**Product**
- A battery-powered, six-rotor crop-spraying drone with a 16-litre tank.

**Who needs it and why**
- Spraying contractors and farm cooperatives. They treat small, steep or wet fields where a tractor sinks or damages the crop.
- They carry the drone by pickup from field to field and repair it there.

**Targets**
- Payload: 16 kg of liquid.
- Take-off mass with a full tank: 36 kg at most.
- Sprays out a full tank in one flight, within 10 minutes, on one battery charge.
- Folds by hand, without tools, into 1.2 × 1.2 m and 0.7 m high, ready to fly apart from charging and filling.
- Survives a landing at three times its full weight.
- Filling opening at least 80 mm clear.
- Batteries change without tools; propellers and spray tips change in the field with hand tools.

**Must fit**
- Supply of 44.4 V nominal, to suit the chargers that customers own.
- Standard 110-015 flat-fan tips, which give 0.55 L/min each at 2.5 bar. No dripping after shut-off.

**Environment**
- Pesticide and fertiliser spray, dust, strong sun, and rinsing after work.
- Rough ground and crop stubble at landing.

**Volume and making**
- 2,000 a year.
- We have a general machine shop with sheet metal, welding, turning, milling, routing and finishing. Outside suppliers do plastics and rubber moulding, casting, forging, extrusion, stamping, electronics and standard parts. Neither we nor they work fibre composites.

**Design reasoning**

**What the full tank asks of the rotors**

With 16 kg of liquid and a 36 kg limit, the dry machine may weigh 20 kg. My budget was 19.7 kg with batteries. The pieces and wiring now add up to about 22.6 kg, so I size for 38.6 kg: 38.6 × 9.81 / 6 = 63 N a rotor in the hover. Each rotor and arm must also bear 150 N, about 2.4 times that, for gusts and steering.

The propellers are 762 mm across. The ideal hover power is T^1.5 / √(2ρA) = 474 W a rotor. At a blade efficiency of 0.75 that is 632 W, or 2.1 N·m at 2,900 rpm, against the motor's rated 2.5 N·m. At 150 N and 4,500 rpm the same sum gives 4.9 N·m against a 5 N·m peak, so there is no margin there. Only a fresh pack reaches that speed: at 100 rpm/V, 44.4 V gives 4,440 rpm even unloaded. So 150 N is missed on a part-used pack; a faster, stronger motor has to be worked out. Six motors at 85% efficiency draw about 100 A.

A 610 mm propeller would allow shorter arms, but ideal power rises as the diameter falls. It would need 25% more current on a machine already short of mass. With the larger propellers the rotors stand 814 mm from the centre and from each other, which leaves 52 mm between discs.

**One tank, one charge**

Three tips give 1.65 L/min and take 9.7 minutes, with nothing in hand. Four give 2.2 L/min and empty the tank in 7.3 minutes. The bought diaphragm pump delivers 3.5 L/min.

Hover current falls from 100 A full to about 45 A empty, so a flight uses roughly 72 A × 7.3 min = 8.8 Ah. One 7 Ah pack would save 2.1 kg but run out in the air. I use two in parallel, each with its own fuse; two of 8 Ah would weigh 0.6 kg more. They lie on the tank, under the hub.

**Folding sideways, not down**

Arms that fold down look compact, but the nozzle tips hang 301 mm below the arm, 436 mm beyond the hinge. They would swing on a 530 mm radius about a hinge 505 mm above the ground, and strike it. So each arm turns 113° about a vertical pivot and snaps into a clip on its neighbour. The motors then lie 500 mm from the centre, with the blades laid back along the arms.

**A joint that a hand can lock**

At 150 N the hinge carries 150 × 0.436 = 65 N·m, and a pivot alone would rattle. When the arm is straight, its sleeve lies in a half-shell tongue on the fixed half. A ribbed collar screws over both on a 48 × 4 mm thread and seats on a 6° cone, which wedges the halves together. An O-ring drags on the collar to keep it from shaking loose; whether it holds as the nylon creeps and the frame vibrates is to be tested before release. The collar is PA6-GF30.

At peak thrust the tongue may see 55 to 70 MPa, and 90 in one corner. Damp PA6-GF30 breaks near 110, so both halves are cast in A380, which yields at 160. They weigh 0.25 kg an arm, twice as much as in nylon.

**Arms and hub**

The outer arm is a 35 × 1.5 mm tube in 6061-T6. At the hinge sleeve's mouth it bears 150 × 366 / 1,268 = 43 MPa, and an estimated 75 at the ends of its hose slot, against a yield of 240. Its tip bends 1.6 mm. A 2 mm carbon tube would be about as stiff and 40 g lighter, but neither we nor our suppliers work composites.

The inner arm is an eight-sided extrusion, 37 × 40 × 1.5 mm. Its flats keep it from turning in its clamps, where a round tube would rely on friction and a screw. It bears about 60 MPa at its hose slot, under the outer clamp, and perhaps twice that at the slot's end. Two clamps an arm, 48 mm apart, stand between 3 mm aluminium plates. The plates and the clamps between them form a box, with the power board inside.

**Propellers that fold and hold**

A blade weighs about 60 g, centred 185 mm from the shaft. At 4,500 rpm it pulls 0.06 × 0.185 × 471² = 2.5 kN. A steel sleeve, seated in the hub below and in a plate above, takes this in double shear, and the M5 bolt only clamps. Each blade is moulded round a bronze bush. Its nylon eye bears 2,500 / (12 × 10) = 21 MPa on average; the peak at the bush and the weld line isn't shown and must be calculated, then proved by spinning above full speed.

**Tank, legs and spray line**

The tank is rotationally moulded in HDPE with a 3 mm wall, which gives the nose, sump and battery recess in one closed piece. It hangs by four M6 screws from brackets riveted to the legs, so the batteries can lie between it and the hub.

In a level landing at three times full weight a leg takes 284 N. Over the 136 mm offset to its socket that is 39 N·m, or 103 MPa in the 20 × 1.5 mm tube.

The skids are 18 × 3 mm tubes, sized for a landing on their front ends alone. With 568 N on each end they bear 568 × 169 / 459 = 209 MPa, against a yield of 240. A 1.5 mm wall would bear 324.

The nozzles hang under the two side and two front motors, each on a rod with a short silicone hose at its root. The hose gives way if the rod hits stubble. Each nozzle has a drip valve.

**Making 12,000 arms a year**

Arm pieces run to 12,000 a year, which justifies moulds and dies. Collars, clips and blades are moulded, and hinges and motor pods are die-cast in A380. These need draft, even walls and slides for their side openings; the hinge's pivot bores are reamed afterwards, and its tongue and sleeve are machined to fit. The hub plates, at 2,000 of each, are routed, which holds the close clamp holes. Tubes are sawn, drilled in jigs and anodised against fertiliser salts.

Motors, speed controllers, pump, nozzles, batteries and avionics are bought.

**Wires and hoses through the fold**

Each arm carries two AWG12 wires and two signal wires in a braid. Four arms also carry a 6 mm hose. All pass through the hinge's 32 mm bore, with slack for the fold. The hose leaves through a slot under the outer tube. Grommets, boots and foam gaskets close the hub, and the power board is coated.

**Assembly and service**

The bottom plate takes the lower clamps, skirt, leg sockets and board. The upper clamps and top plate follow, with their screws a turn loose. Legs come next. Each arm, with its motor, is then pushed through its clamps to a stop and tightened. Avionics and canopy follow, then the tank, propellers and batteries. The packs leave rearward, over a low stop, once two hook-and-loop straps are undone. A propeller comes off with four M3 screws.

**Check against the brief**

- Payload of 16 litres: the tank holds over 16 litres by its sections; to be confirmed by filling.
- Take-off mass of 36 kg: missed. A full tank makes about 38.6 kg; at 36 kg it may carry 13.4 litres. The 7 Ah packs save 4.8 / 8 = 0.6 kg, but the cast hinges add 0.7 kg and the thicker skids 0.2 kg; would the buyer take the 2.6 kg too much as mass or as a smaller fill?
- Tank emptied within 10 minutes on one charge: 7.3 minutes and about 8.8 of 14 Ah by calculation. A fifth must stay in the packs, which leaves 14 × 0.8 − 8.8 = 2.4 Ah for turns and the way there and back; to be tested.
- Folded size: met, 1,090 × 975 mm and 630 mm high over the aerial, against 1,200 × 1,200 and 700. No tools are needed, and nothing comes off.
- Landing at three times weight: level on both skids, the legs pass by calculation, and the nylon sockets, at an estimated 62 MPa, and the tank's brackets are to be tested. On the skids' front ends alone it is missed: the skids pass by calculation, but 568 N on each end puts 568 × 301 / 132 = 1,295 N on the near leg, about 470 MPa. Its socket would bear 62 × 1,295 / 284 = 283 MPa, too much even for A380 in this shape. Thicker legs and larger metal sockets have to be worked out, together with the plate that holds them; they add mass.
- Filling opening: met, 91.6 mm against 80.
- Field changes: met, as above; each spray tip is held by a screw cap.
- 44.4 V supply and 110-015 tips: met, with packs of 12 × 3.7 = 44.4 V and bought tips of that size. Drip-free shut-off is to be tested.
- Sealing against spray and rinsing: to be tested. The hinges' machined faces fit too closely for paint, so whether fertiliser salts make them stick is to be tested too.
- Sun, dust and pesticides: not shown. UV-stable grades have to be chosen for the plastics, and these and the open motors tried in all three.
- 2,000 a year: the processes suit it; not costed.

Weak spots still to be cured:
- A frame vibration estimated between 37 and 43 Hz meets the hover speed as the tank empties, so the first machine needs a run-up test. It must be moved well clear of the whole hover range, 37 to 48 Hz. Neither a stiffer hub nor the stiff cast hinges can do this: with about 1.3 kg at its end, the outer tube alone swings at √(150 / 0.0016 / 1.3) / 2π = 43 Hz, so the arms must become either wider or softer.
- With three arms folded it tips at about 17°, so it should be folded on level ground. The canopy needs a warning of this, which isn't in the model yet, and a wider stance or a balanced folding order is still to be found.
- The sides of the inner hinge's socket have no draft and its core has 0.75°, where the cast pods have 1.5° or more. They need as much before the die is cut.

The model that follows has neither the new arms and motors, the hinges' added draft nor the stronger legs and sockets yet. Next:
1. Work out the arms, motors, blade eyes, legs, leg sockets, balance while folding and the hinges' draft, and test these with the skids and collars; release waits for them all.
2. Weigh the first machine and ask the buyer; release waits for the answer.

design.py (build123d, millimetres) builds the pieces and their assembly, and ends with product, the parts list, where each made piece names the folder of its shop programs. Its other words: bodies: what moves as one, the first standing still; joins: how the copies of a body hold; joints: a tree, each at 0 in the pose drawn; stops: copies that meet at the end of a range; followers: pushed along until they touch; order: each copy with the way it comes from, and how far; show: about six seconds of the product at work; comes_out: pulls right out; limbs: a latch, tab or flap that bends as part of its piece; carries: the load of its use; yearly: how many are made in a year; spec: the ratings, loads, sizes and flows of such a product; drives: what moves each axis; tools: tool points with their payload; balances: it walks, flies, swims or balances; harnesses: wires and cables with their ends, holds and runs, cut to length. Part 1 of 4:

FILE: design.py
import functools
import math

from build123d import *


# ---- Layout. The filler is the nose (-y). Arm and hub sizes count from the centre of the hub, x along the arm.
ARM_Z = 505
ROTOR_X = 814
ARMS = range(6)
ARM_STEP = 60
SPRAY_ARMS = (0, 3, 4, 5)
MAST_ARM = 2
PROP_ANGLES = (74, 144, 31, 96, 141, 42)
BLADE_ANGLES = ((0, 5), (-2, 2), (3, -3), (1, -1), (3, -5), (-1, 0))
DRAFT = 1
CORE_DRAFT = 0.75
CAST_DRAFT = 2.5
CLEAR = {3: 3.4, 4: 4.5, 5: 5.5, 6: 6.6}  # ISO 273 clearance holes
GLUE_GAP = 0.05
LEAD_IN = 0.8
RUBBER_GRIP, PRESS = 0.1, 0.08
THREAD_DEPTH, THREAD_PLAY, THREAD_START = 0.9, 0.2, 45  # the outlet's trapezoidal thread, shallow enough to strip off its core
THREAD_CREST, THREAD_GROOVE = 1, 1.2  # the deeper threads of filler and hinges, whose nuts are cut on the lathe

# ---- Canopy and skirt
SHELL_WALL = 2.4
SHELL_DRAFT = 5
SHELL_FACE_X = 186
SHELL_HALF = [(0, -193), (65, -177), (134, -137), (158, -62), (SHELL_FACE_X, -36), (SHELL_FACE_X, 36), (158, 62), (134, 137), (65, 177), (34, 167)]
CROWN_Z, CROWN_R, CROWN_CROSS_R = 82, 400, 900
CREASE_X, CREASE_W, CREASE_H = 56, 4, 1.4
RIDGE_W, RIDGE_H = 9, 1.5
TERRACE_DROP = 15
RIM_Z, RIM_R = 36, 2400
RISER_SLOPE = 0.45
UPPER_STEP = (75, [[(62, -210), (65, -100), (76, -35)], [(76, -35), (113, 17)], [(113, 17), (86, 90), (57, 210)]])
LOWER_STEP = (55, [[(82, -210), (103, -100), (149, 0)], [(149, 0), (122, 75), (90, 210)]])
LIP_H, LIP_W, LIP_PLAY = 2.5, 1.0, 0.2
GASKET_T, GASKET_GAP = 1.5, 1  # foam strip on the lip, free and squeezed
SKIRT_FLOOR, SKIRT_DRAFT = 2, 3
SKIRT_OPENING = [(0, -160), (45, -160), (112, -115), (112, -94), (142, -94), (150, -56), (158, -36), (158, 36), (150, 56), (142, 94), (112, 94), (112, 115), (55, 150), (25, 140)]
SHELL_POSTS = [(0, -178), (127, -110), (127, 110), (0, 153), (-127, 110), (-127, -110)]
POST_TOP, POST_D, POST_BORE, SHELL_BOSS_D = 22, 10.5, 7, 7.6
INSERT_D, INSERT_L = 4, 6  # M3 heat-set insert
NOTCH_W, NOTCH_H, NOTCH_R = 46, 46, 9
BOOT_W, BOOT_H, BOOT_R, BOOT_FLANGE, BOOT_NECK, BOOT_STRETCH = 56, 52, 6, 2.5, 10, 0.5
AERIAL_NOTCH_Y, AERIAL_NOTCH, GATE_LAND, GATE_H = 35, 6, (26, 35), 2

# ---- Hub frame
PLATE_T = 3
CLAMP_H, CLAMP_W, CLAMP_T, CLAMP_GAP = 23, 58, 10, 1
CLAMP_XS, CLAMP_SCREW_Y, CLAMP_HOLE = (119, 167), 24, 4.1  # the close holes in the plates line the clamps up
DECK_Z = CLAMP_H + PLATE_T
PLATE_X, PLATE_Y, PLATE_CORNER_R = 175, 31, 5
TOP_WAIST_R, PLATE_INSET = 142, 5
HATCH_RADII, HATCH_GAP = (96, 86), 1  # toward the arms, over their plugs, and between them
HATCH_SLOTS = [(0, 45, 50, 34), (40, -22, 32, 44), (-40, -22, 32, 44)]
PILLAR_R, PILLAR_D = 75, 6
SPACER_H, SPACER_D = 6, 7
BOARD_R, BOARD_T, BOARD_CORNER_R, BOARD_HOLE = 82, 2, 6, 3.2
BOARD_Z = -CLAMP_H + SPACER_H
STOP_Y, STOP_D, STOP_H = -17.5, 6, 20
TIE_AT, TIE_SIZE, TIE_FLOOR, TIE_SCREW_X = (105, -6), (12, 8, 6), 2, -10  # each loom is tied down here
LIMITER_D, LIMITER_FLANGE = 7, (12, 1)  # the plate's screws clamp through these, not through the skirt
LEAD_CLIP_X, LEAD_CLIP_D = 92, 12
LEAD_R, LEAD_ANGLES, LEAD_PITCH, LEAD_HOLE, LEAD_PAD = 45, (30, 150), 13, 4.8, 9  # for AWG8
POWER_SOCKET, SIGNAL_SOCKET, SIGNAL_HEADER, AUX_SOCKET = (54, -8), (60.5, 12), (0, 42), (36, -24)
THROTTLE_PINS = ("M3", "M4", "M5", "GND", "M6", "M1", "M2")
GROMMET, LEAD_GROMMET, GROMMET_LIP = (8, 11, 14), (6.3, 9, 12), 1.5  # bore, hole, outside
REAR_GROMMET = (0, 118)
PLATE_HOSE_SLOT, HOSE_SLANT, SLOT_LIP = (141, 30, 10), 25, 1
MANIFOLD_AF, MANIFOLD_H, MANIFOLD_INLET, MANIFOLD_SCREWS = 36, 18, 120, [(13, 7.5), (-13, -7.5)]
MANIFOLD_TAP, PORT_SPARE, PORT_BORE, FITTING_L = 8, 1.5, 4, 16
BRANCH_D, FEED_D = 6, 8  # of the hose, and of its fitting's thread, which is as long

# ---- Arms
INNER_X, INNER_L = 112, 230
STOP_X = INNER_X - STOP_D / 2
INNER_W, INNER_H, INNER_CORNER, INNER_WALL, INNER_R = 37, 40, 9, 1.5, 3.5
INNER_HOSE_SLOT = (150, 40, 9)
TUBE_D, TUBE_WALL = 35, 1.5
TUBE_HOSE_SLOT = (610, 44, 8)
PIVOT_X, PIVOT_Y, PIVOT_HOLE, FOLD = 378, 29, 6, 113
SHOULDER_D, SHOULDER_L, SHOULDER_THREAD, SHOULDER_HEAD = PIVOT_HOLE - 0.04, 50, 9.5, (10, 4.5, 3)  # ISO 7379, f9, M5; head, height, key
RIVET_XS, RIVET_HOLE, RIVET_HEAD, RIVET_BULB = (310, 335), 4.1, 8.4, 5.6  # ISO 15977 4 x 8, as set

# ---- Hinge, x from the pivot
SOCKET_X, SOCKET_WALL = -78, 2.5
BULKHEAD_X, BULKHEAD_T, BULKHEAD_BORE = -3, 3, 32
EAR_IN, EAR_TOP, EAR_END, EAR_POCKET = 20.1, 26, 10, 3
EAR_PLAN = [(-15, -12), (EAR_END, -12), (EAR_END, 33), (4, 38), (-26, 36), (-26, 6)]
EAR_POCKETS = [[(-14, -10), (8, -10), (8, -5), (-21, 2)], [(-22, 4.5), (8, -2.5), (8, 11), (-23, 6.5)], [(-24, 8.5), (8, 13.5), (8, 23), (-4, 24), (-24, 12)],
               [(-24, 14.5), (-5.5, 25.5), (-4, 35.5), (-24, 34)]]
EAR_WEB = (-25.5, -22.5, 35.5)
EAR_RIB_XS, EAR_RIB_T, EAR_ARC_R, EAR_PAD_D = (-18, -12), 2, 15, 13
SLEEVE_D, SLEEVE_X, SLEEVE_END, SLEEVE_PLAY, SLEEVE_STOP = 39, -2, 70, 0.1, 2
SLEEVE_RIVET_X, SLEEVE_RIVET_R, SLEEVE_RIVET_LEAN, SLEEVE_RIVET_POCKET = 32, 20.5, 20, 10  # two rivets, sunk under the thread, clock the tube
LUG_D, LUG_H, LUG_RIB = 12, 40, 4.5  # the pivot's locknut draws the ears onto the lug
LOCK_D, LOCK_PITCH, LOCK_DEPTH, LOCK_PLAY = 48, 4, 1.2, 0.15  # half of the thread is on each half of the hinge
LOCK_X, LOCK_START, LOCK_TURNS, LOCK_END, LOCK_TRAVEL = 12, 14, 6, 52, 44
CONE_D, CONE_L, CONE_ANGLE = 50.6, 11, 6  # the collar seats on this cone, clear of the ears, and wedges the sleeve into the tongue
CONE_TIP_D = CONE_D - 2 * CONE_L * math.tan(math.radians(CONE_ANGLE))
CONE_GROOVE = (16.5, 19)  # it cores the thick half of the cone
TONGUE_X, TONGUE_Y, TONGUE_BORE = -14, -3, SLEEVE_D + 0.04
COLLAR_D, COLLAR_L, COLLAR_GRIP, COLLAR_NECK, COLLAR_BEAD, COLLAR_RIBS = 55.5, 60, 44, 45, 48, 24
FLUTE_D, FLUTE_DEPTH, FLUTE_Z = 3.2, 0.7, 4
COLLAR_MOUTH, COLLAR_RELIEF = 17, (36, 42)
DRAG_Z, DRAG_CORD, DRAG_GROOVE_D, DRAG_GROOVE_W = 49, 1.5, 41.5, 2  # an O-ring that keeps the collar from shaking loose
CLIP_AT, CLIP_REST, CLIP_SWING, CLIP_HOLE = (2, -30), 185, (-9, 165), 4.2
CLIP_OUT = FOLD - ARM_STEP + 270 - CLIP_REST  # square to the neighbour's folded tube
CLIP_KNUCKLE_D, CLIP_KNUCKLE_H, CLIP_EAR_T = 10, 24.5, 4.5
CLIP_REACH, CLIP_T, CLIP_BAND, CLIP_MOUTH, CLIP_PLAY = 66.75, 10, 5, 32, 0.1  # it reaches the axis of the neighbour's folded tube
CLIP_BACK, CLIP_JAW_X, CLIP_WALL, CLIP_WEB, CLIP_ROOT_Z, CLIP_SPREAD = 7, CLIP_REACH - 9, 2, 3.5, 18, 5.8

# ---- Motor pod, x from the rotor
POD_D, POD_WALL, POD_TOP, POD_DECK, POD_DEPTH = 88, 2, 8, 3, 25
BARREL_X, BARREL_END, BARREL_D, TUBE_STOP_X = -92, -45, 40, -48
POD_EAR_Y, POD_EAR_END, POD_EAR_T = 28.5, -67, 6
POD_GAP, POD_GASKET_T = 0.7, 1  # the halves touch only at the outer motor screws, so the four screws squeeze the tube
POD_DRAINS, POD_DRAIN_D = [(-32, 0), (32, 0)], 4
LOOM_D, LOOM_PLUG_X, LOOM_PLUG_T = 8.6, -66, 8
POD_SCREWS = [(x, y) for x in (-85, -74) for y in (-24, 24)]
POD_RIVET_X = -70
MOTOR_SCREWS = [(x, y) for x in (-17, 17) for y in (-25, 25)]
PHASE_X = 33
ESC_X, ESC_SIZE = -6, (44, 33, 16)
TUBE_X = PIVOT_X + SLEEVE_X + SLEEVE_STOP
TUBE_L = ROTOR_X + TUBE_STOP_X - TUBE_X

# ---- Motor, z from its foot
MOTOR_D, MOTOR_H, MOTOR_BASE_D, MOTOR_BASE_H = 88, 45, 86, 12
STATOR_D, STATOR_Z, STATOR_H, STATOR_SLOTS, MAGNETS = 81, 16, 20, 36, 40
MAGNET_BORE, MAGNET_T, MAGNET_GAP = STATOR_D + 0.6, 1.5, 1
FLUX_RING_BORE, FLUX_RING_ZS, BELL_SPIGOT = MAGNET_BORE + 2 * MAGNET_T, (MOTOR_BASE_H + 1, MOTOR_H - 6), 2.5
TOWER_D, SHAFT_D, BEARING_D, BEARING_W, BEARING_ZS = 30, 12, 24, 6, (5, 30)  # 6901

# ---- Propeller, z from the top of the motor
PROP_Z = POD_TOP + MOTOR_H
PROP_FOOT_D, PROP_FOOT_T, PROP_PILOT_D, PROP_PILOT_H, CAST_STOCK = 42, 4, 10, 2.5, 0.3
PROP_SCREWS = [(x, y) for x in (-9, 9) for y in (-13, 13)]
BLADE_X, BLADE_SEAT_Z, BLADE_SWING, BLADE_STOW = 41, 15, (-133, 150), 94
PROP_EYE_D, PROP_EYE_H, PROP_BAR_W, PROP_POST_D, PROP_POST_TAP = 20, 9.5, 14, 7, 7
PIN_D, PIN_BORE, PIN_SEAT_D, PIN_SEAT_DEPTH, PIN_PLAY = 8, 5.2, 12, 3.5, 0.03  # the steel sleeve that a blade turns on
BLADE_NUT_Z, BLADE_NUT_POCKET = 8.5, 14
BUSH_D, ROOT_POCKET, ROOT_POCKET_DEPTH, ROOT_POCKET_ANGLE = 12, (7.8, 10.2), 2.5, 140  # the eye is cored only on the side of the shank
ROOT_D, ROOT_T, SHIM_D, SHIM_T = 24, 10, 20, 1
PROP_PLATE_T, PROP_SLOT = 2.5, (20, 20, 5)
PROP_PLATE_Z = BLADE_SEAT_Z + ROOT_T + 2 * SHIM_T
TRAILING_EDGE, BLADE_CAMBER = 0.9, 0.04
SHANK_L, SHANK_ROUNDING = 50, 0.3  # the shank, a round-edged bar, leaves the eye at its full width and becomes the aerofoil over this length
# along the blade, leading edge, trailing edge, thickness, pitch angle
BLADE_ROWS = [(0, 11.5, -11.5, 5.6, 0), (18, 13, -16, 5.4, 5), (38, 16, -26, 5, 14), (62, 18, -34, 4.7, 19), (90, 20, -37, 4.4, 18), (130, 20, -35, 4.2, 15),
              (190, 18, -29, 3.6, 11), (250, 15, -22, 3, 9), (305, 12, -15, 2.3, 7), (330, 10, -12, 2, 6), (340, 6, -9, 1.6, 6)]

# ---- Spray rods, z from the underside of the pod
ROD_D, ROD_WALL, ROD_Z, ROD_L = 14, 2.5, -50, 182
MOUNT_L, MOUNT_W, MOUNT_T, MOUNT_SCREW_Y, MOUNT_STEM, MOUNT_BORE, MOUNT_BOSS_H = 38, 22, 3, 13.5, 42, 9, 4
INLET_Z, INLET_L, INLET_D, INLET_BORE = -15, 18, 15, 5
CARTRIDGE_D, CARTRIDGE_L, CARTRIDGE_COLLET = 10, 11, 3  # push-in cartridge for 6 x 4 hose
FLEX_D, FLEX_WALL, FLEX_Z, FLEX_L = 19, 3, -24, 44
FERRULE_T, FERRULE_L, FERRULE_ZS = 0.5, 8, (-34, -66)
GRIP_GROOVES, GRIP_W, GRIP_D = (1.5, 5), 1.5, 12.5  # each ferrule presses the hose into two grooves
NOZZLE_Z, NOZZLE_H, NOZZLE_CAP_H = -218, 40, 14
FAN_ANGLE = 8  # each tip is turned across the track, this far off +x, before its cap is tightened
ROD_THREAD, ROD_TAP, NOZZLE_SPIGOT = 10, 11, 9  # M10 x 1
NOZZLE_SEAT = ROD_Z - ROD_L - NOZZLE_Z
UNION_X, UNION_Z, UNION_D, UNION_WAIST, UNION_L = 680, -30, 12, 10, 34
UNION_CLIP_W, UNION_CLIP_WALL, UNION_CLIP_MOUTH = 6, 1.8, 8.6

# ---- Landing gear
SKID_X, SKID_Z, SKID_D, SKID_L, SKID_WALL = 270, 15, 18, 470, 3
FOAM_D, FOAM_WALL, FOAM_L = 30, 6.2, 150
LEG_Y, LEG_LEAN, LEG_D, LEG_WALL, LEG_PLAY = 66, 18, 20, 1.5, 0.1
LEG_START, LEG_L, LEG_ENDS = 12, 467, (-1, 1, -1, 1)
FITTING_D, TEE_D, TEE_L, TEE_H = 27, 24, 34, 44
TEE_FLAT, SOCKET_FLAT = 12.5, 15
PINCH_OUT, PINCH_W, PINCH_SLIT = 18, 11, 2
SOCKET_D, SOCKET_FLANGE, SOCKET_T, SOCKET_L, SOCKET_BOLT = 27.5, 42, 5, 48, 30
SOCKET_SCREW, SOCKET_SCREW_Y = 15, 19.5
BRACKET_H, BRACKET_T, BRACKET_W, BRACKET_FOOT = 26, 4, 16.5, 5

# ---- Tank; levels are height, half width, front, rear, front and rear corner of the body inside its rounding
TANK_WALL, TANK_ROUND, TANK_COVE = 3, 9, 5
TANK_LEVELS = [(163, 52, -85, 105, 12, 24), (268, 161, -201, 219, 20, 70), (315, 146, -182, 207, 20, 64), (371, 110, -130, 160, 14, 18)]
TANK_FLOOR_Z = TANK_LEVELS[0][0] - TANK_ROUND
TRAY_Z, TRAY_X, TRAY_Y, SADDLE_Y = 340, 70, -84, 56
LEDGE_X, LEDGE_Y, LEDGE_TOP, LEDGE_UNDER = 128, 86, 284, 254
TANK_BOLT_X, TANK_BOLT_HOLE, TANK_SLEEVE_D, WASHER_T = 149, 11, 10, 1.6
NOSE_Y, NOSE_R, NOSE_RISE = -242, 64, 12
FILLER_AT, FILLER_LEAN, FILLER_HOLE = (0, -243, 375), 18, 96
NECK_D, NECK_H = 116, 26
NECK_PITCH, NECK_TURNS, NECK_DEPTH, NECK_START, NECK_PLAY, CAP_RELIEF = 5, 3, 2, 9, 0.6, (-7.5, -0.3)
CAP_D, CAP_H, CAP_WALL, CAP_LOBES, SEAL_T = 123, 22, 2.5, 14, 2
VENT_HOLE, SEAL_W, SEAL_SQUEEZE, STRAINER_D = 6, 6, 0.3, 20
LINER_T, LINER_SQUEEZE, NECK_LAND = 3, 0.9, 1.4  # the filler's foam seal, and the bead that presses it
CAP_BAR, CAP_BAR_ANGLE, CAP_HUB_D = (30, 18), 60, 38  # the bar's width at the middle and at the rim
OUTLET_HOLE, OUTLET_D, OUTLET_H, OUTLET_PITCH, OUTLET_TURNS, OUTLET_CAP_D, OUTLET_CAP_H = 25, 50, 16, 3, 3, 55, 16
SPOUT_D, SPOUT_BORE, ELBOW_Z, ELBOW_L, ELBOW_ANGLE = 7, 4.4, 14, 20, 50  # for 8 x 6 hose
ELBOW_THREAD, ELBOW_AF, ELBOW_NUT_H = 10, 16, 5  # M10 x 1, as long, with an ISO 4035 nut
WELL_D, WELL_WAIST, WELL_L, WELL_FLANGE, WELL_FLANGE_D, WELL_THREAD = 8, 6.5, 8, 4, 11, 10  # knurled M4 inserts, melted into blind pockets
BATTERY_Y, BATTERY_SIZE, BATTERY_R, BATTERY_GAP = 45, (130, 200, 84), 5, 3
TRAY_L, TRAY_T, TRAY_SCREWS = 236, 2, [(x, y) for x in (-45, 45) for y in (-109, 109)]
TRAY_SLOT, TRAY_SLOT_X, TRAY_SLOT_YS, TRAY_SLOT_ANGLE = (46, 8), 30, range(-75, 76, 25), 30
MAT_T, END_STOP, END_STOP_T, END_STOP_L, END_PAD_T = 1, 15, 2, 110, 2
STRAP_W, STRAP_T, STRAP_SLOT, REAR_STRAP_Y = 25, 1.5, 6, 55
PUMP_FEET = [(x, y) for x in (-28, 28) for y in (-14, 14)]
PUMP_FOOT_T, PUMP_AXIS_Z, PUMP_BARB_Y, PUMP_BARB_X = 4, 24, -46, 38
PUMP_MOUNT, PUMP_MOUNT_LIP, PUMP_FOOT_SLOT = (4.3, 8, 11), 2, 7.4  # bore, hole, outside
PUMP_ARMATURE = [(-24, 5, 84), (16, 26, 38), (-18, 16, 8)]  # shaft, armature, eccentric: start, diameter, length
HOSE_CLIP_X, P_CLIP_T, PUMP_CLIP_D = 68, 2, 3.5  # hose and pump lead run up beside the batteries' way out
HOSE_CLAMP_X, HOSE_CLAMP_D, HOSE_CLAMP_W = 27, 9, 5
BATTERY_SOCKET = (-26, 412)  # y, z

# ---- Aerial mast and avionics (centre, size)
MAST_AT, MAST_D, MAST_WALL, MAST_Z, MAST_L = (200, 30), 8, 1.5, 14, 102
MAST_FOOT_L, MAST_SADDLE_T, MAST_RIB_H, MAST_SOCKET, AERIAL_D, AERIAL_H = 20, 2.5, 14, 20, 36, 7
CONTROLLER = ((0, -8), (46, 68, 18))
POWER_MODULE = ((97, -55), (30, 40, 13))
REGULATOR, REGULATOR_EARS = ((0, -112), (47, 34, 24)), (66, 12, 54)  # over the ears, their width, between their slots
RECEIVER = ((-97, -55), (28, 40, 12))
STATUS_LIGHT = ((30, 78), (24, 24, 8))  # under the hub, where the pilot sees it

X, Y, Z = Vector(1, 0, 0), Vector(0, 1, 0), Vector(0, 0, 1)
ON_FLOOR = (Align.CENTER, Align.CENTER, Align.MIN)
CUT = Mode.SUBTRACT


def tan(degrees):
    return math.tan(math.radians(degrees))


def polar(r, degrees, across=0):
    """The point r out and across to the left on a ray."""
    c, s = math.cos(math.radians(degrees)), math.sin(math.radians(degrees))
    return (r * c - across * s, r * s + across * c)


def both_sides(half):
    return half + [(-x, y) for x, y in reversed(half) if x]


def level(z):
    return Plane.XY.offset(z)


def station(x):
    return Plane.YZ.offset(x)


def outline(points, plane=Plane.XY, r=0, inset=0):
    """A polygon with rounded corners."""
    if sum(a[0] * b[1] - b[0] * a[1] for a, b in zip(points, points[1:] + points[:1])) < 0:
        points = points[::-1]
    with BuildSketch(plane) as sketch:
        Polygon(*points, align=None)
        if inset:
            offset(amount=-inset, kind=Kind.INTERSECTION)
        if r:
            fillet(sketch.vertices(), r)
    return sketch.sketch


def oblong(u0, u1, v0, v1, plane=Plane.XY, r=0):
    return outline([(u0, v0), (u1, v0), (u1, v1), (u0, v1)], plane, r)


def octagon(x, grow=0):
    """The section of the inner arm, grown all round."""
    w, h, c = INNER_W / 2, INNER_H / 2, INNER_CORNER
    return outline(both_sides([(w - c, -h), (w, c - h), (w, h - c), (w - c, h)]), station(x), INNER_R + grow, -grow)


def boss(at, way, d, length, draft=0, mode=Mode.ADD):
    """A round pad from a point, or from each of a list, along a direction; it narrows by its draft."""
    with Locations(*[Plane(point, z_dir=way) for point in (at if isinstance(at, list) else [at])]):
        if draft:
            Cone(d / 2, d / 2 - length * tan(draft), length, align=ON_FLOOR, mode=mode)
        else:
            Cylinder(d / 2, length, align=ON_FLOOR, mode=mode)


def bore(at, way, d, length, draft=0):
    boss(at, way, d, length, draft, CUT)


def lead_in(mouth, way, d):
    bore(mouth, way, d + 2 * LEAD_IN, 2 * LEAD_IN, 45)


def blind_thread(at, way, d, pitch, depth):
    bore(at, way, d, depth)
    bore(at, way, d - pitch, depth + 2 * pitch)


def turned(profile, mode=Mode.ADD):
    """(radius, z) points revolved about z."""
    revolve(outline(profile, Plane.XZ), Axis.Z, mode=mode)


def ring(inside, outside, z0, z1, mode=Mode.ADD):
    turned([(inside / 2, z0), (outside / 2, z0), (outside / 2, z1), (inside / 2, z1)], mode)


def helix(crest, rise, land, pitch, start, turns, mode=Mode.ADD):
    """A right-hand ridge or groove about z, with flanks of 30 degrees; its foot lies rise beyond its crest."""
    foot = land / 2 + abs(rise) * tan(30)
    with BuildPart(mode=Mode.PRIVATE) as turn:
        with BuildLine() as path:
            Helix(pitch, pitch, crest)
        sweep(outline([(crest, -land / 2), (crest + rise, -foot), (crest + rise, foot), (crest, land / 2)], Plane.XZ), path.line, is_frenet=True)
    with Locations([(0, 0, start + k * pitch) for k in range(turns)]):
        add(turn.part.rotate(Axis.Z, THREAD_START), mode=mode)


def thread_ridge(d, pitch, start, turns, inside=False):
    """Inside, the crest is drafted toward -z, and bears on the lower flank of the outside thread of the same start."""
    rise = THREAD_DEPTH + 0.6
    if inside:
        start += pitch / 2 + THREAD_PLAY
        helix(d / 2 - THREAD_DEPTH, rise, pitch / 2 - 0.88, pitch, start, turns)
        bore((0, 0, start + turns * pitch + 1), -Z, d - 2 * THREAD_DEPTH + 0.3, turns * pitch + 3, -DRAFT)
    else:
        helix(d / 2, -rise, pitch / 2 - 0.64, pitch, start, turns)


def drafted(points, plane, amount, r):
    """A drafted prism whose corners are rounded evenly."""
    with BuildPart() as prism:
        extrude(outline(points, plane), amount, taper=DRAFT)
        fillet(prism.edges().group_by(Axis(plane.origin, plane.z_dir), tol_digits=2)[1], r)
    return prism.part


def at_height(points, z):
    return [(x, y, z) for x, y in points]


def faceted(levels):
    """A solid of flat faces through (height, polygon) levels."""
    loops = [[Vector(x, y, z) for x, y in points] for z, points in levels]
    sides = [[a[k - 1], a[k], b[k], b[k - 1]] for a, b in zip(loops, loops[1:]) for k in range(len(a))]
    return Solid(Shell([Face(Wire.make_polygon(corners)) for corners in (loops[0], loops[-1], *sides)])).fix()


# ---------------------------------------------------------------- Canopy and skirt

def dome(top, radius, cross_radius, creased=False):
    """A crown that is an arc both ways; the top one has a ridge and two creases along it."""
    def at(x, lift=0):
        return (x, top - x * x / (2 * cross_radius) + lift)
    reach, low = SHELL_FACE_X + 15, -CREASE_H
    with BuildPart() as crown:
        with BuildSketch(Plane.XZ):
            with BuildLine():
                if creased:
                    Polyline(at(-RIDGE_W), at(0, RIDGE_H), at(RIDGE_W))
                    for s in (1, -1):
                        ThreePointArc(at(s * RIDGE_W), at(s * CREASE_X / 2), at(s * CREASE_X))
                        Line(at(s * CREASE_X), at(s * (CREASE_X + CREASE_W), low))
                        ThreePointArc(at(s * (CREASE_X + CREASE_W), low), at(s * reach / 2, low), at(s * reach))
                else:
                    ThreePointArc(at(-reach), at(0), at(reach))
                Polyline(at(reach), (reach, top - radius), (-reach, top - radius), at(-reach))
            make_face()
        axis = Axis((0, 0, top - radius), X)
        revolve(crown.pending_faces[0].rotate(axis, -60), axis, 120)
    return crown.part


def terrace(step, inset):
    """The plan of one terrace, with sloping risers."""
    height, curves = step
    with BuildPart() as riser:
        for z in (-10, CROWN_Z + 10):
            shift = (height - z) * RISER_SLOPE - 1.2 * inset
            with BuildSketch(level(z)):
                with BuildLine():
                    for s in (1, -1):
                        for curve in curves:
                            (ThreePointArc if len(curve) == 3 else Line)(*[(s * (x + shift), y) for x, y in curve])
                    for x, y in (curves[0][0], curves[-1][-1]):
                        Line((x + shift, y), (-x - shift, y))
                make_face()
        loft(ruled=True)
    return riser.part


def shell_plan(inset):
    """The corners of the shells' outline, moved in."""
    corners = [Vector(*p) for p in both_sides(SHELL_HALF)]
    inward = [Z.cross(b - a).normalized() for a, b in zip(corners, corners[1:] + corners[:1])]
    return [tuple(c + (inward[k - 1] + inward[k]) * (inset / (1 + inward[k - 1].dot(inward[k]))))[:2] for k, c in enumerate(corners)]


def shell_wall(z0, z1, inset, draft):
    """The plan of the shells between two heights, leaning in from the seam."""
    return faceted([(z, shell_plan(inset + z * tan(draft))) for z in (z0, z1)])


@functools.cache
def canopy_body(inset=0):
    with BuildPart() as body:
        add(dome(RIM_Z - inset, RIM_R, 8 * RIM_R))
        add(dome(CROWN_Z - TERRACE_DROP - inset, CROWN_R + 60, CROWN_CROSS_R) & terrace(LOWER_STEP, inset))
        add(dome(CROWN_Z - inset, CROWN_R + 15, CROWN_CROSS_R, creased=True) & terrace(UPPER_STEP, inset))
        add(shell_wall(-inset, CROWN_Z + 5, inset, SHELL_DRAFT), mode=Mode.INTERSECT)
    return body.part


def arm_notches(side):
    """The six half openings for the arm boots, above (1) or below (-1) the seam."""
    w, h = NOTCH_W / 2, NOTCH_H / 2
    spread = h * tan(DRAFT)
    with BuildPart() as notch:
        extrude(outline([(-w - spread, -side * h), (w + spread, -side * h), (w - spread, side * h), (spread - w, side * h)], station(SHELL_FACE_X - BOOT_NECK), NOTCH_R), 2 * BOOT_NECK)
    with PolarLocations(0, 6):
        add(notch.part, mode=CUT)


def gate_land(side):
    extrude(oblong(SHELL_FACE_X - 1, SHELL_FACE_X, *GATE_LAND), side * GATE_H)


def make_canopy():
    with BuildPart() as bosses:
        boss(at_height(SHELL_POSTS, POST_TOP), Z, SHELL_BOSS_D, CROWN_Z, -CORE_DRAFT)
        add(canopy_body(SHELL_WALL / 2), mode=Mode.INTERSECT)
        bore(at_height(SHELL_POSTS, POST_TOP), Z, INSERT_D, INSERT_L)
        bore(at_height(SHELL_POSTS, POST_TOP + INSERT_L), Z, INSERT_D - 0.4, CROWN_Z, CORE_DRAFT)
    with BuildPart() as canopy:
        add(canopy_body())
        add(canopy_body(SHELL_WALL), mode=CUT)
        add(shell_wall(-1, LIP_H + GASKET_GAP, SHELL_WALL - LIP_W - LIP_PLAY, SHELL_DRAFT), mode=CUT)
        arm_notches(1)
        gate_land(1)
        add(bosses.part)
    return canopy.part


def make_skirt():
    bottom = -DECK_Z - SKIRT_FLOOR
    with BuildPart() as skirt:
        add(shell_wall(bottom, 0, 0, -SKIRT_DRAFT))
        add(shell_wall(0, LIP_H, SHELL_WALL - LIP_W, SHELL_DRAFT))
        add(shell_wall(-DECK_Z, LIP_H + 1, SHELL_WALL + LIP_PLAY, -SKIRT_DRAFT), mode=CUT)
        extrude(outline(both_sides(SKIRT_OPENING), level(bottom), 4), SKIRT_FLOOR, mode=CUT)
        arm_notches(-1)
        gate_land(-1)
        with Locations(Rot(0, 0, MAST_ARM * ARM_STEP) * Pos(SHELL_FACE_X, AERIAL_NOTCH_Y, 0)):
            Cylinder(AERIAL_NOTCH / 2, 10, rotation=(0, 90, 0), mode=CUT)
            Box(10, AERIAL_NOTCH, 2 * LIP_H, align=ON_FLOOR, mode=CUT)
        boss(at_height(SHELL_POSTS, POST_TOP), -Z, POST_D, POST_TOP + DECK_Z, -DRAFT)
        bore(at_height(SHELL_POSTS, POST_TOP - SKIRT_FLOOR), -Z, POST_BORE, POST_TOP + DECK_Z, -DRAFT)
        bore(at_height(SHELL_POSTS, POST_TOP), -Z, CLEAR[3], SKIRT_FLOOR)
        bore(at_height(clamp_screws(CLAMP_XS[1:]), bottom), Z, LIMITER_D + 0.8, SKIRT_FLOOR)
    return skirt.part


def seam_gasket(k):
    """The strip between the boots of one arm and the next; z from its middle."""
    inset = SHELL_WALL - LIP_W + LIP_H * tan(SHELL_DRAFT)
    between = [polar(x, k * ARM_STEP, NOTCH_W / 2) for x in (100, 250)] + [polar(x, (k + 1) * ARM_STEP, -NOTCH_W / 2) for x in (250, 100)]
    with BuildPart() as strip:
        with BuildSketch():
            add(outline(shell_plan(inset)))
            add(outline(shell_plan(inset + GASKET_T)), mode=CUT)
            add(outline(between), mode=Mode.INTERSECT)
        extrude(amount=GASKET_T / 2, both=True)
    return strip.part


def make_arm_boot():
    with BuildPart() as boot:
        with BuildSketch(Plane.YZ):
            RectangleRounded(BOOT_W, BOOT_H, BOOT_R)
        extrude(amount=BOOT_FLANGE)
        fillet(boot.edges().group_by(Axis.X)[-1], 1.2)
        with BuildSketch(Plane.YZ):
            RectangleRounded(NOTCH_W, NOTCH_H, NOTCH_R)
        extrude(amount=1 - BOOT_NECK)
        extrude(octagon(-BOOT_NECK, -BOOT_STRETCH), 2 * BOOT_NECK, mode=CUT)
    return boot.part


# ---------------------------------------------------------------- Tank

FILLER = Pos(*FILLER_AT) * Rot(FILLER_LEAN, 0, 0)
BELT_Z, BELT_FRONT = TANK_LEVELS[1][0], TANK_LEVELS[1][2]
TANK_BOLTS = [(x, y) for x in (TANK_BOLT_X, -TANK_BOLT_X) for y in (-LEG_Y, LEG_Y)]


def rear_face(k, share):
    """A place on the tank's rear wall between two levels: z out of the wall, y up it."""
    low, high = (Vector(0, row[3], row[0]) for row in TANK_LEVELS[k:k + 2])
    out = (high - low).cross(X).normalized()
    return Plane(low + (high - low) * share + out * TANK_ROUND, x_dir=-X, z_dir=out).location


PUMP_FACE = rear_face(0, 0.5)
CLIP_FACES = [rear_face(1, 0.5) * Rot(0, 0, turn) * Pos(HOSE_CLIP_X, 0) for turn in (0, 180)]
HOSE_CLIP, PUMP_CLIP = (face * Pos(0, 0, WELL_FLANGE) for face in CLIP_FACES)
TANK_WELLS = [*[Pos(x, BATTERY_Y + y, TRAY_Z) for x, y in TRAY_SCREWS], *[PUMP_FACE * Pos(x, y) for x, y in PUMP_FEET], *CLIP_FACES]


def chin_z(y):
    """The underside of the nose, which climbs from the belt."""
    return BELT_Z + (BELT_FRONT - 10 - y) * tan(NOSE_RISE)


def tank_scoop(x0, x1, y0, y1, z, side, draft):
    """A recess in the tank that opens upward (1) or downward (-1)."""
    levels = [(z + side * (h - TANK_ROUND), TANK_ROUND + h * tan(draft)) for h in (0, 130)]
    scoop = faceted([(height, [(x0 - g, y0 - g), (x1 + g, y0 - g), (x1 + g, y1 + g), (x0 - g, y1 + g)]) for height, g in levels])
    add(scoop.fillet(TANK_ROUND + TANK_COVE, scoop.edges()), mode=CUT)


@functools.cache
def tank_facets():
    """The tank's body before its edges are rounded outward."""
    r, far = TANK_ROUND, 300
    face = (FILLER * Pos(0, 0, -r)).position
    def face_z(y):
        return face.Z + (y - face.Y) * tan(FILLER_LEAN)
    tip, brow = NOSE_Y - NOSE_R - 5, face.Y + NECK_D / 2
    with BuildPart() as nose:
        foot, height = BELT_Z - 40, 170
        boss((0, NOSE_Y, foot), Z, 2 * NOSE_R, height, DRAFT)
        add(faceted([(foot + h, both_sides([(NOSE_R - h * tan(DRAFT), y) for y in (NOSE_Y, 0)])) for h in (0, height)]))
        extrude(outline([(tip, chin_z(tip)), (-120, chin_z(-120)), (-120, TRAY_Z + 15), (brow, face_z(brow)), (tip, face_z(tip))], Plane.YZ), far, both=True, mode=Mode.INTERSECT)
    with BuildPart() as body:
        add(faceted([(z, both_sides([(w - a, front), (w, front + a), (w, rear - b), (w - b, rear)])) for z, w, front, rear, a, b in TANK_LEVELS]))
        add(nose.part)
        tank_scoop(-TRAY_X, TRAY_X, TRAY_Y, far, TRAY_Z, 1, 8)
        tank_scoop(-far, far, -SADDLE_Y, SADDLE_Y, TRAY_Z, 1, 8)
        for x0, x1 in ((LEDGE_X, far), (-far, -LEDGE_X)):
            tank_scoop(x0, x1, -LEDGE_Y, LEDGE_Y, LEDGE_TOP, 1, 3)
            tank_scoop(x0, x1, -LEDGE_Y, LEDGE_Y, LEDGE_UNDER, -1, 3)
    return body.part


def creases(part):
    """The edges at which two faces meet at an angle."""
    normals = {}
    for face in part.faces():
        for edge in face.edges().filter_by(lambda e: e.length > 0.01):
            normals.setdefault(edge, []).append(face.normal_at(edge @ 0.5))
    return [edge for edge, pair in normals.items() if pair[0].get_angle(pair[-1]) > 10]


@functools.cache
def tank_body(inset=0):
    with BuildPart() as body:
        add(tank_facets())
        offset(amount=TANK_ROUND - inset, kind=Kind.ARC)
        fillet(creases(body.part), TANK_COVE + inset)
        for way in (Z, -Z):
            bore(at_height(TANK_BOLTS, BELT_Z), way, TANK_BOLT_HOLE + 2 * inset, 20, -2)
            with BuildSketch(Plane((0, 0, BELT_Z), X, way)):
                with Locations((TANK_BOLT_X, 0), (-TANK_BOLT_X, 0)):
                    SlotCenterToCenter(STRAP_W + 2, STRAP_SLOT + 2 * inset, rotation=90)
            extrude(amount=20, taper=-2, mode=CUT)
        if inset:  # the melt pools in the corners
            fillet(creases(body.part), inset / 2)
    return body.part


def insert_pocket():
    with BuildPart() as pocket:
        boss((0, 0, 0), -Z, WELL_D, WELL_L)
    return pocket.part


def make_tank():
    with BuildPart() as blister:  # the wall runs unbroken over each insert
        r = WELL_D / 2 + TANK_WALL
        turned([(0, -1), (r + 1, -1), (r + 1, 0.2 - TANK_WALL), (r, -TANK_WALL - 1), (r, -WELL_L - TANK_WALL), (0, -WELL_L - TANK_WALL)])
        fillet(blister.edges().sort_by(Axis.Z)[0], TANK_WALL + 1)
    with BuildPart() as tank:
        add(tank_body())
        add(tank_body(TANK_WALL), mode=CUT)
        with Locations(*TANK_WELLS):
            add(blister.part)
            add(insert_pocket(), mode=CUT)
        for place, d in ((FILLER, FILLER_HOLE), (Pos(0, 0, TANK_FLOOR_Z), OUTLET_HOLE)):
            with Locations(place):
                Cylinder(d / 2, 3 * TANK_WALL, mode=CUT)
    return tank.part


def make_filler_neck():
    """Spin-welded on the nose."""
    r, hole, top, bevel = NECK_D / 2 - NECK_DEPTH, FILLER_HOLE / 2, NECK_H, (3 - NECK_LAND) / 2
    with BuildPart() as neck:
        turned([(hole - 2.1, -3), (hole - 0.3, -3), (hole - 0.2, 0), (r + 3, 0), (r + 3, 2), (r, 2.5), (r, top - 1.2), (r - bevel, top), (r - 3 + bevel, top), (r - 3, top - 1.2), (r - 3.4, 3), (hole - 2.2, 3)])
        helix(NECK_D / 2, -NECK_DEPTH - 0.4, THREAD_CREST, NECK_PITCH, NECK_START, NECK_TURNS)
    return neck.part


def cup(inside, outside, height, lobes):
    """It opens toward -z, its inner floor at z = 0, and has lobes for the fingers."""
    low, r = CAP_WALL - height, inside / 2
    turned([(0, 0), (r, 0), (r - low * tan(DRAFT), low + 0.5), (r + 0.7, low), (outside / 2, low), (outside / 2 - height * tan(DRAFT), CAP_WALL - 1.2), (outside / 2 - 1.8, CAP_WALL), (0, CAP_WALL)])
    with BuildSketch(level(low)) as grips:
        with PolarLocations(outside / 2, lobes, 180 / lobes):
            RectangleRounded(3.2, 1.5 * outside / lobes, 1.4)
    extrude(grips.sketch, height - 3, taper=DRAFT)


CAP_Z = NECK_H + LINER_T - LINER_SQUEEZE
CAP_THREAD_D, CAP_THREAD_Z = NECK_D + 2 * NECK_PLAY, NECK_START - CAP_Z - NECK_PITCH + 0.4
CAP_BORE, CAP_RELIEF_D = CAP_THREAD_D - 2 * NECK_DEPTH - 0.2, CAP_THREAD_D + 0.2


def make_filler_cap(as_moulded=False):
    with BuildPart() as cap:
        cup(CAP_BORE, CAP_D, CAP_H, CAP_LOBES)
        if not as_moulded:  # the thread is chased up to a relief, not moulded on an unscrewing core
            ring(CAP_BORE - 1, CAP_RELIEF_D, *CAP_RELIEF, CUT)
            helix(CAP_THREAD_D / 2, -NECK_DEPTH - 0.4, THREAD_GROOVE, NECK_PITCH, CAP_THREAD_Z, NECK_TURNS + 1, CUT)
        with BuildSketch(level(CAP_WALL)):
            Circle(CAP_D / 2 - 8)
            middle, rim = (w / 2 for w in CAP_BAR)
            Polygon(*both_sides([(CAP_HUB_D / 4, -middle), (CAP_D / 2, -rim), (CAP_D / 2, rim), (CAP_HUB_D / 4, middle)]), rotation=CAP_BAR_ANGLE, align=None, mode=CUT)
            Circle(CAP_HUB_D / 2)
            Circle(CAP_HUB_D / 2 - 1.2, mode=CUT)
        extrude(amount=-0.6, mode=CUT)
        bore((0, 0, 0), Z, VENT_HOLE, CAP_WALL)
    return cap.part


def make_vent():
    with BuildPart() as vent:
        turned([(2, -2), (VENT_HOLE / 2 - 0.3, -2), (VENT_HOLE / 2 + 0.4, 0), (VENT_HOLE / 2, 0), (VENT_HOLE / 2, CAP_WALL), (9, CAP_WALL), (8, CAP_WALL + 2), (0.6, CAP_WALL + 2)])
    return vent.part


FILLER_SEAL = (NECK_D - 2 * SEAL_W, CAP_RELIEF_D + 2 * RUBBER_GRIP)
OUTLET_SEAL = (OUTLET_D - 2 * SEAL_W, OUTLET_D + THREAD_PLAY + 2 * RUBBER_GRIP)


def flat_seal(inside, outside, thickness=SEAL_T):
    with BuildPart() as seal:
        ring(inside, outside, 0, thickness)
    return seal.part


def make_filler_seal():
    return flat_seal(*FILLER_SEAL, LINER_T)


def make_outlet_seal():
    return flat_seal(*OUTLET_SEAL)


def make_outlet_neck():
    """Spin-welded under the sump; z points out of the tank."""
    r, hole, seat = OUTLET_D / 2 - THREAD_DEPTH, OUTLET_HOLE / 2, STRAINER_D / 2 + 0.15
    with BuildPart() as neck:
        turned([(seat, -3), (hole - 0.3, -3), (hole - 0.2, 0), (r + 5, 0), (r + 5, 2.2), (r, 2.8), (r, OUTLET_H), (r - 3, OUTLET_H), (r - 3.3, 2.5), (seat + LEAD_IN, 2.5), (seat, 2.5 - LEAD_IN)])
        thread_ridge(OUTLET_D, OUTLET_PITCH, OUTLET_H - 2 - OUTLET_TURNS * OUTLET_PITCH, OUTLET_TURNS)
    return neck.part


def make_strainer():
    """It slips into the neck, and the cap's seal presses its rim home; it is drawn out by one of two fins."""
    r, rim = STRAINER_D / 2, OUTLET_SEAL[0] / 2 + 1.5
    with BuildPart() as strainer:
        turned([(0, -22), (r - 1, -22), (r, -6), (r, 2.5), (rim, 2.5), (rim, OUTLET_H), (rim - 1.2, OUTLET_H), (rim - 1.2, 4), (r - 1, 4), (r - 2, -21), (0, -21)])
        with Locations((0, 0, -9)), PolarLocations(r, 12):
            Box(8, 1.6, 20, mode=CUT)
        for s in (1, -1):
            extrude(oblong(s * r, s * (rim - 1), -0.75, 0.75, level(4)), OUTLET_H - 5)
    return strainer.part


def barb(at, way, d, length):
    boss(at, way, d - 0.6, length - 5)
    boss(Vector(at) + way * (length - 5), way, d, 5, 5)


def make_outlet_cap():
    with BuildPart() as cap:
        cup(OUTLET_D + THREAD_PLAY, OUTLET_CAP_D, OUTLET_CAP_H, 10)
        thread_ridge(OUTLET_D, OUTLET_PITCH, SEAL_SQUEEZE - SEAL_T - 2 - OUTLET_TURNS * OUTLET_PITCH, OUTLET_TURNS - 1, inside=True)
        bore((0, 0, 0), Z, ELBOW_THREAD + 0.3, CAP_WALL)
    return cap.part


def make_outlet_elbow():
    with BuildPart() as elbow:
        extrude(outline(between_arms(ELBOW_AF / math.sqrt(3))), 4)
        boss((0, 0, -ELBOW_THREAD), Z, ELBOW_THREAD, ELBOW_THREAD + ELBOW_Z)
        boss((-6, 0, ELBOW_Z), X, 13, ELBOW_L + 6)
        bore((0, 0, -ELBOW_THREAD), Z, 5, ELBOW_THREAD + ELBOW_Z)
        bore((-3, 0, ELBOW_Z), X, 5.5, ELBOW_L + 3)
    return elbow.part


def make_elbow_nut():
    with BuildPart() as nut:
        extrude(outline(between_arms(ELBOW_AF / math.sqrt(3))), ELBOW_NUT_H)
        bore((0, 0, 0), Z, ELBOW_THREAD, ELBOW_NUT_H)
    return nut.part


def make_tank_insert():
    r, waist = (WELL_D + PRESS) / 2, WELL_WAIST / 2  # its two knurls bite 0.4 a side, deeper than drawn
    with BuildPart() as insert:
        turned([(0, 0), (r, 0), (r, -3), (waist, -3), (waist, -4.5), (r, -4.5), (r, 0.5 - WELL_L), (r - 0.5, -WELL_L), (0, -WELL_L)])
        boss((0, 0, 0), Z, WELL_FLANGE_D, WELL_FLANGE)
        bore((0, 0, WELL_FLANGE), -Z, 4, WELL_THREAD + 0.5)
    return insert.part


def make_battery_plate():
    with BuildPart() as plate:
        with BuildSketch():
            RectangleRounded(BATTERY_SIZE[0], TRAY_L, 14)
            for s in (1, -1):
                with Locations([(s * TRAY_SLOT_X, y) for y in TRAY_SLOT_YS]):
                    SlotOverall(*TRAY_SLOT, rotation=s * TRAY_SLOT_ANGLE, mode=CUT)
            with Locations(TRAY_SCREWS):
                Circle(CLEAR[4] / 2, mode=CUT)
        extrude(amount=TRAY_T)
    return plate.part


BATTERY_PLATE = Pos(0, BATTERY_Y, TRAY_Z + WELL_FLANGE + TRAY_T)
BATTERY = BATTERY_PLATE * Pos(0, 0, MAT_T)
BATTERY_MAT = BATTERY_SIZE[:2]
END_STOP_Y = BATTERY_SIZE[1] / 2 + END_PAD_T
END_STOP_HOLES = [(x, y - END_STOP_Y) for x, y in TRAY_SCREWS if y > 0]


def make_battery_stop():
    """An angle across each end of the packs, which are lifted in over the rear one."""
    with BuildPart() as stop:
        extrude(outline([(0, 0), (END_STOP, 0), (END_STOP, END_STOP_T), (END_STOP_T, END_STOP_T), (END_STOP_T, END_STOP), (0, END_STOP)], Plane.YZ), END_STOP_L / 2, both=True)
        bore(at_height(END_STOP_HOLES, 0), Z, CLEAR[4], END_STOP_T)
    return stop.part


def make_stop_pad():
    with BuildPart() as pad:
        extrude(oblong(-END_STOP_L / 2, END_STOP_L / 2, -END_PAD_T, 0), END_STOP)
    return pad.part


def make_battery():
    """One of two packs, a plain block with rounded edges."""
    with BuildPart() as battery:
        Box((BATTERY_SIZE[0] - BATTERY_GAP) / 2, *BATTERY_SIZE[1:], align=ON_FLOOR)
        fillet(battery.edges(), BATTERY_R)
    return battery.part


BATTERY_PAD = (BATTERY_SIZE[2] - 2 * BATTERY_R, BATTERY_SIZE[1] - 2 * BATTERY_R)


def soft_pad(size, thickness):
    with BuildPart() as pad:
        with BuildSketch():
            RectangleRounded(*size, BATTERY_R)
        extrude(amount=thickness)
    return pad.part


def make_battery_pad():
    """Foam between the two packs."""
    return soft_pad(BATTERY_PAD, BATTERY_GAP)


def make_battery_mat():
    """Rubber under the whole of the packs, which keeps them off the metal plate."""
    return soft_pad(BATTERY_MAT, MAT_T)

def make_tank_strap():
    """Over the packs and down through the tank's ledges, with a sewn stop under each."""
    w, top, x, r = BATTERY_SIZE[0] / 2, BATTERY.position.Z + BATTERY_SIZE[2] + STRAP_T / 2, TANK_BOLT_X, BATTERY_R + STRAP_T / 2
    half = [(x, LEDGE_UNDER - 2), (x, LEDGE_TOP + 1), (LEDGE_X - 2.5, TRAY_Z - 3), (w - 2, top)]
    with BuildPart() as strap:
        with BuildSketch(Plane.XZ):
            for grow, mode in ((STRAP_T / 2, Mode.ADD), (-STRAP_T / 2, CUT)):
                add(outline(both_sides([(x, LEDGE_UNDER - 30), *half[1:]]), r=r + grow, inset=-grow), mode=mode)
            add(oblong(-2 * x, 2 * x, 0, half[0][1]), mode=CUT)
            with Locations((x, LEDGE_UNDER - 2), (-x, LEDGE_UNDER - 2)):
                RectangleRounded(14, 4, 1.5)
        extrude(amount=STRAP_W / 2, both=True)
    return strap.part


def make_strap():
    w, h, low = BATTERY_SIZE[0] / 2, BATTERY_SIZE[2], -MAT_T - TRAY_T
    with BuildPart() as strap:
        with BuildSketch(Plane.XZ) as loop:
            for grow, mode in ((STRAP_T, Mode.ADD), (0, CUT)):
                with BuildSketch(mode=mode) as side:
                    Polygon((-w - grow, low - grow), (w + grow, low - grow), (w + grow, h + grow), (-w - grow, h + grow), align=None)
                    fillet(side.vertices().group_by(Axis.Y)[-1], BATTERY_R + grow)
        extrude(loop.sketch, STRAP_W / 2, both=True)
    return strap.part


def make_pump():
    """Feet on z = 0, the head toward -y with a barb on each side."""
    with BuildPart() as pump:
        extrude(oblong(-34, 34, -20, 20, r=5), PUMP_FOOT_T)
        extrude(oblong(-21, 21, 2, PUMP_AXIS_Z + 21, Plane.XZ.offset(-10), 8), 42)
        extrude(oblong(-20, 20, 5, PUMP_AXIS_Z + 19, Plane.XZ.offset(32), 9), 24)
        boss((0, 10, PUMP_AXIS_Z), Y, 38, 54)
        boss([(x, -56, PUMP_AXIS_Z + z) for x in (-14, 14) for z in (-13, 13)], -Y, 5.5, 2, 20)
        for way in (X, -X):
            barb((0, PUMP_BARB_Y, PUMP_AXIS_Z), way, SPOUT_D, PUMP_BARB_X)
        bore((-PUMP_BARB_X, PUMP_BARB_Y, PUMP_AXIS_Z), X, SPOUT_BORE, 2 * PUMP_BARB_X)
        bore(at_height(PUMP_FEET, 0), Z, PUMP_MOUNT[1], PUMP_FOOT_T)
        for x, y in PUMP_FEET:
            extrude(oblong(x, 2 * x, y - PUMP_FOOT_SLOT / 2, y + PUMP_FOOT_SLOT / 2), PUMP_FOOT_T, mode=CUT)
        for y, d, length in PUMP_ARMATURE:
            bore((0, y - 0.02, PUMP_AXIS_Z), Y, d + (0.04 if d < 6 else 3), length + 0.04)
    return pump.part


def make_pump_armature():
    with BuildPart() as armature:
        for (y, d, length), throw in zip(PUMP_ARMATURE, (0, 0, 1)):
            boss((throw, y, PUMP_AXIS_Z), Y, d, length)
    return armature.part


def clip_eye(d):
    """The centre of a P-clip's eye: from its screw, and above its foot."""
    return (8 + d / 2, 1.5 + d / 2)


def p_clip(d):
    eye = clip_eye(d)
    with BuildPart() as clip:
        with BuildSketch(Plane.XZ):
            Polygon((-6, 0), (eye[0], 0), (eye[0], P_CLIP_T), (-6, P_CLIP_T), align=None)
            with Locations(eye):
                Circle(eye[1] - 0.1)
                Circle(d / 2, mode=CUT)
        extrude(amount=5, both=True)
        bore((0, 0, 0), Z, CLEAR[4], P_CLIP_T)
    return clip.part


# ---------------------------------------------------------------- Hub frame

def clamp_screws(xs=CLAMP_XS):
    return [polar(x, k * ARM_STEP, y) for k in ARMS for x in xs for y in (-CLAMP_SCREW_Y, CLAMP_SCREW_Y)]


def between_arms(r):
    return [polar(r, (k + 0.5) * ARM_STEP) for k in range(6)]


STOPS = [polar(STOP_X, k * ARM_STEP, STOP_Y) for k in ARMS]
TIE_SCREWS = [polar(TIE_AT[0] + TIE_SCREW_X, k * ARM_STEP, TIE_AT[1]) for k in ARMS]
RETAINERS = [polar(CLAMP_XS[0], k * ARM_STEP) for k in ARMS]
PILLARS = between_arms(PILLAR_R)
LEAD_PADS = [polar(LEAD_R, angle, s * pole * LEAD_PITCH / 2) for angle, s in zip(LEAD_ANGLES, (1, -1)) for pole in (-1, 1)]  # plus and minus of each pack
LEAD_Y = polar(LEAD_R, LEAD_ANGLES[0])[1]
LEAD_CLIP_SCREWS = [(s * LEAD_CLIP_X, LEAD_Y + clip_eye(LEAD_CLIP_D)[0]) for s in (1, -1)]
LEG_TOP_Z = ARM_Z - DECK_Z
LEG_TOP_X = SKID_X - (LEG_TOP_Z - SKID_Z) * tan(LEG_LEAN)
SIDES = [Rot(0, 0, 0), Rot(0, 0, 180)]
SOCKETS = [side * Pos(LEG_TOP_X, y, LEG_TOP_Z) for side in SIDES for y in (-LEG_Y, LEG_Y)]
SOCKET_HOLES = [(x, y) for x in (-SOCKET_SCREW, SOCKET_SCREW) for y in (-SOCKET_SCREW_Y, SOCKET_SCREW_Y)]
SOCKET_SCREWS = [socket * Pos(x, y) for socket in SOCKETS for x, y in SOCKET_HOLES]


def make_bottom_plate():
    with BuildPart() as plate:
        with BuildSketch():
            add(outline(both_sides(SHELL_HALF), r=PLATE_CORNER_R, inset=PLATE_INSET))
            for x, y in SHELL_POSTS:
                with Locations(Pos(x, y) * Rot(0, 0, math.degrees(math.atan2(y, x))) * Pos(15, 0)):
                    SlotCenterToCenter(30, POST_D + 4, mode=CUT)
            x, length, width = PLATE_HOSE_SLOT
            with Locations([Rot(0, 0, k * ARM_STEP) * Pos(x, 0) for k in SPRAY_ARMS]):
                SlotOverall(length, width, mode=CUT)
            for places, d in ((clamp_screws(), CLAMP_HOLE), (SOCKET_SCREWS + LEAD_CLIP_SCREWS, CLEAR[4]), (STOPS + TIE_SCREWS + PILLARS + MANIFOLD_SCREWS, CLEAR[3]),
                              (LEAD_PADS, LEAD_GROMMET[1]), ([REAR_GROMMET], GROMMET[1])):
                with Locations(*places):
                    Circle(d / 2, mode=CUT)
        extrude(amount=PLATE_T)
    return plate.part


def hatch_outline(grow):
    return outline([polar(HATCH_RADII[k % 2], 30 * k) for k in range(12)], r=12 + grow, inset=-grow)


def make_top_plate():
    corners = [p for k in range(6) for p in (polar(PLATE_X, k * ARM_STEP, -PLATE_Y), polar(PLATE_X, k * ARM_STEP, PLATE_Y), between_arms(TOP_WAIST_R)[k])]
    with BuildPart() as plate:
        with BuildSketch():
            add(outline(corners, r=PLATE_CORNER_R))
            add(hatch_outline(HATCH_GAP), mode=CUT)
            for places, d in ((clamp_screws(), CLAMP_HOLE), (RETAINERS, CLEAR[3]), ([REAR_GROMMET], GROMMET[1])):
                with Locations(*places):
                    Circle(d / 2, mode=CUT)
        extrude(amount=PLATE_T)
    return plate.part


def make_hatch():
    with BuildPart() as hatch:
        with BuildSketch():
            add(hatch_outline(0))
            for x, y, w, h in HATCH_SLOTS:
                with Locations((x, y)):
                    RectangleRounded(w, h, 4, mode=CUT)
            with Locations(PILLARS):
                Circle(CLEAR[3] / 2, mode=CUT)
        extrude(amount=PLATE_T)
    return hatch.part


def clamp_half():
    """Above the arm's axis, which runs along x."""
    extrude(oblong(-CLAMP_W / 2, CLAMP_W / 2, CLAMP_GAP, CLAMP_H, station(-CLAMP_T / 2)), CLAMP_T)
    extrude(octagon(-CLAMP_T / 2), CLAMP_T, mode=CUT)
    loft([octagon(CLAMP_T / 2 - LEAD_IN), octagon(CLAMP_T / 2, LEAD_IN)], ruled=True, mode=CUT)
    return [(0, y, CLAMP_H) for y in (-CLAMP_SCREW_Y, CLAMP_SCREW_Y)]


def make_upper_clamp():
    with BuildPart() as clamp:
        bore(clamp_half(), -Z, CLEAR[4], CLAMP_H)
        bore((0, 0, CLAMP_H), -Z, 3, CLAMP_H)
    return clamp.part


def make_lower_clamp():
    with BuildPart() as clamp:
        bore(clamp_half(), -Z, 4, CLAMP_H)
    return clamp.part


def make_power_board():
    with BuildPart() as board:
        extrude(outline(between_arms(BOARD_R), r=BOARD_CORNER_R), BOARD_T)
        bore(at_height(PILLARS, 0), Z, BOARD_HOLE, BOARD_T)
        bore(at_height(LEAD_PADS, 0), Z, LEAD_HOLE, BOARD_T)
    return board.part


MANIFOLD_PORTS = [*[(k * ARM_STEP, BRANCH_D) for k in SPRAY_ARMS], (MANIFOLD_INLET, FEED_D)]  # direction, thread


def make_manifold():
    with BuildPart() as manifold:
        extrude(outline(between_arms(MANIFOLD_AF / math.sqrt(3))), -MANIFOLD_H)
        for angle, thread in MANIFOLD_PORTS:
            mouth, way = (*polar(MANIFOLD_AF / 2, angle), -MANIFOLD_H / 2), -Vector(*polar(1, angle))
            blind_thread(mouth, way, thread, 1, thread + PORT_SPARE)
            bore(mouth, way, PORT_BORE, MANIFOLD_AF / 2)
        blind_thread(at_height(MANIFOLD_SCREWS, 0), -Z, 3, 0.5, MANIFOLD_TAP)
    return manifold.part


def make_limiter():
    with BuildPart() as limiter:
        ring(4.3, LIMITER_D, 0, SKIRT_FLOOR)
        ring(4.3, LIMITER_FLANGE[0], SKIRT_FLOOR, SKIRT_FLOOR + LIMITER_FLANGE[1])
    return limiter.part


def make_tie_saddle():
    """A bridge for a cable tie, with a lug for its screw."""
    length, width, height = TIE_SIZE
    with BuildPart() as saddle:
        Box(*TIE_SIZE, align=ON_FLOOR)
        extrude(oblong(TIE_SCREW_X - width / 2, 0, -width / 2, width / 2, r=3), TIE_FLOOR)
        Box(length / 2, width, height - TIE_FLOOR, align=ON_FLOOR, mode=CUT)
        bore((TIE_SCREW_X, 0, 0), Z, CLEAR[3], TIE_FLOOR)
    return saddle.part


def round_grommet(sizes, grip=PLATE_T, lip=GROMMET_LIP):
    r0, r1, r2 = (d / 2 for d in sizes)
    with BuildPart() as grommet:
        turned([(r0, -lip), (r2, -lip), (r2, 0), (r1, 0), (r1, grip), (r2, grip), (r2, grip + lip), (r0, grip + lip)])
    return grommet.part


HOSE_RISE = Vector(1, 0, tan(HOSE_SLANT)).normalized()
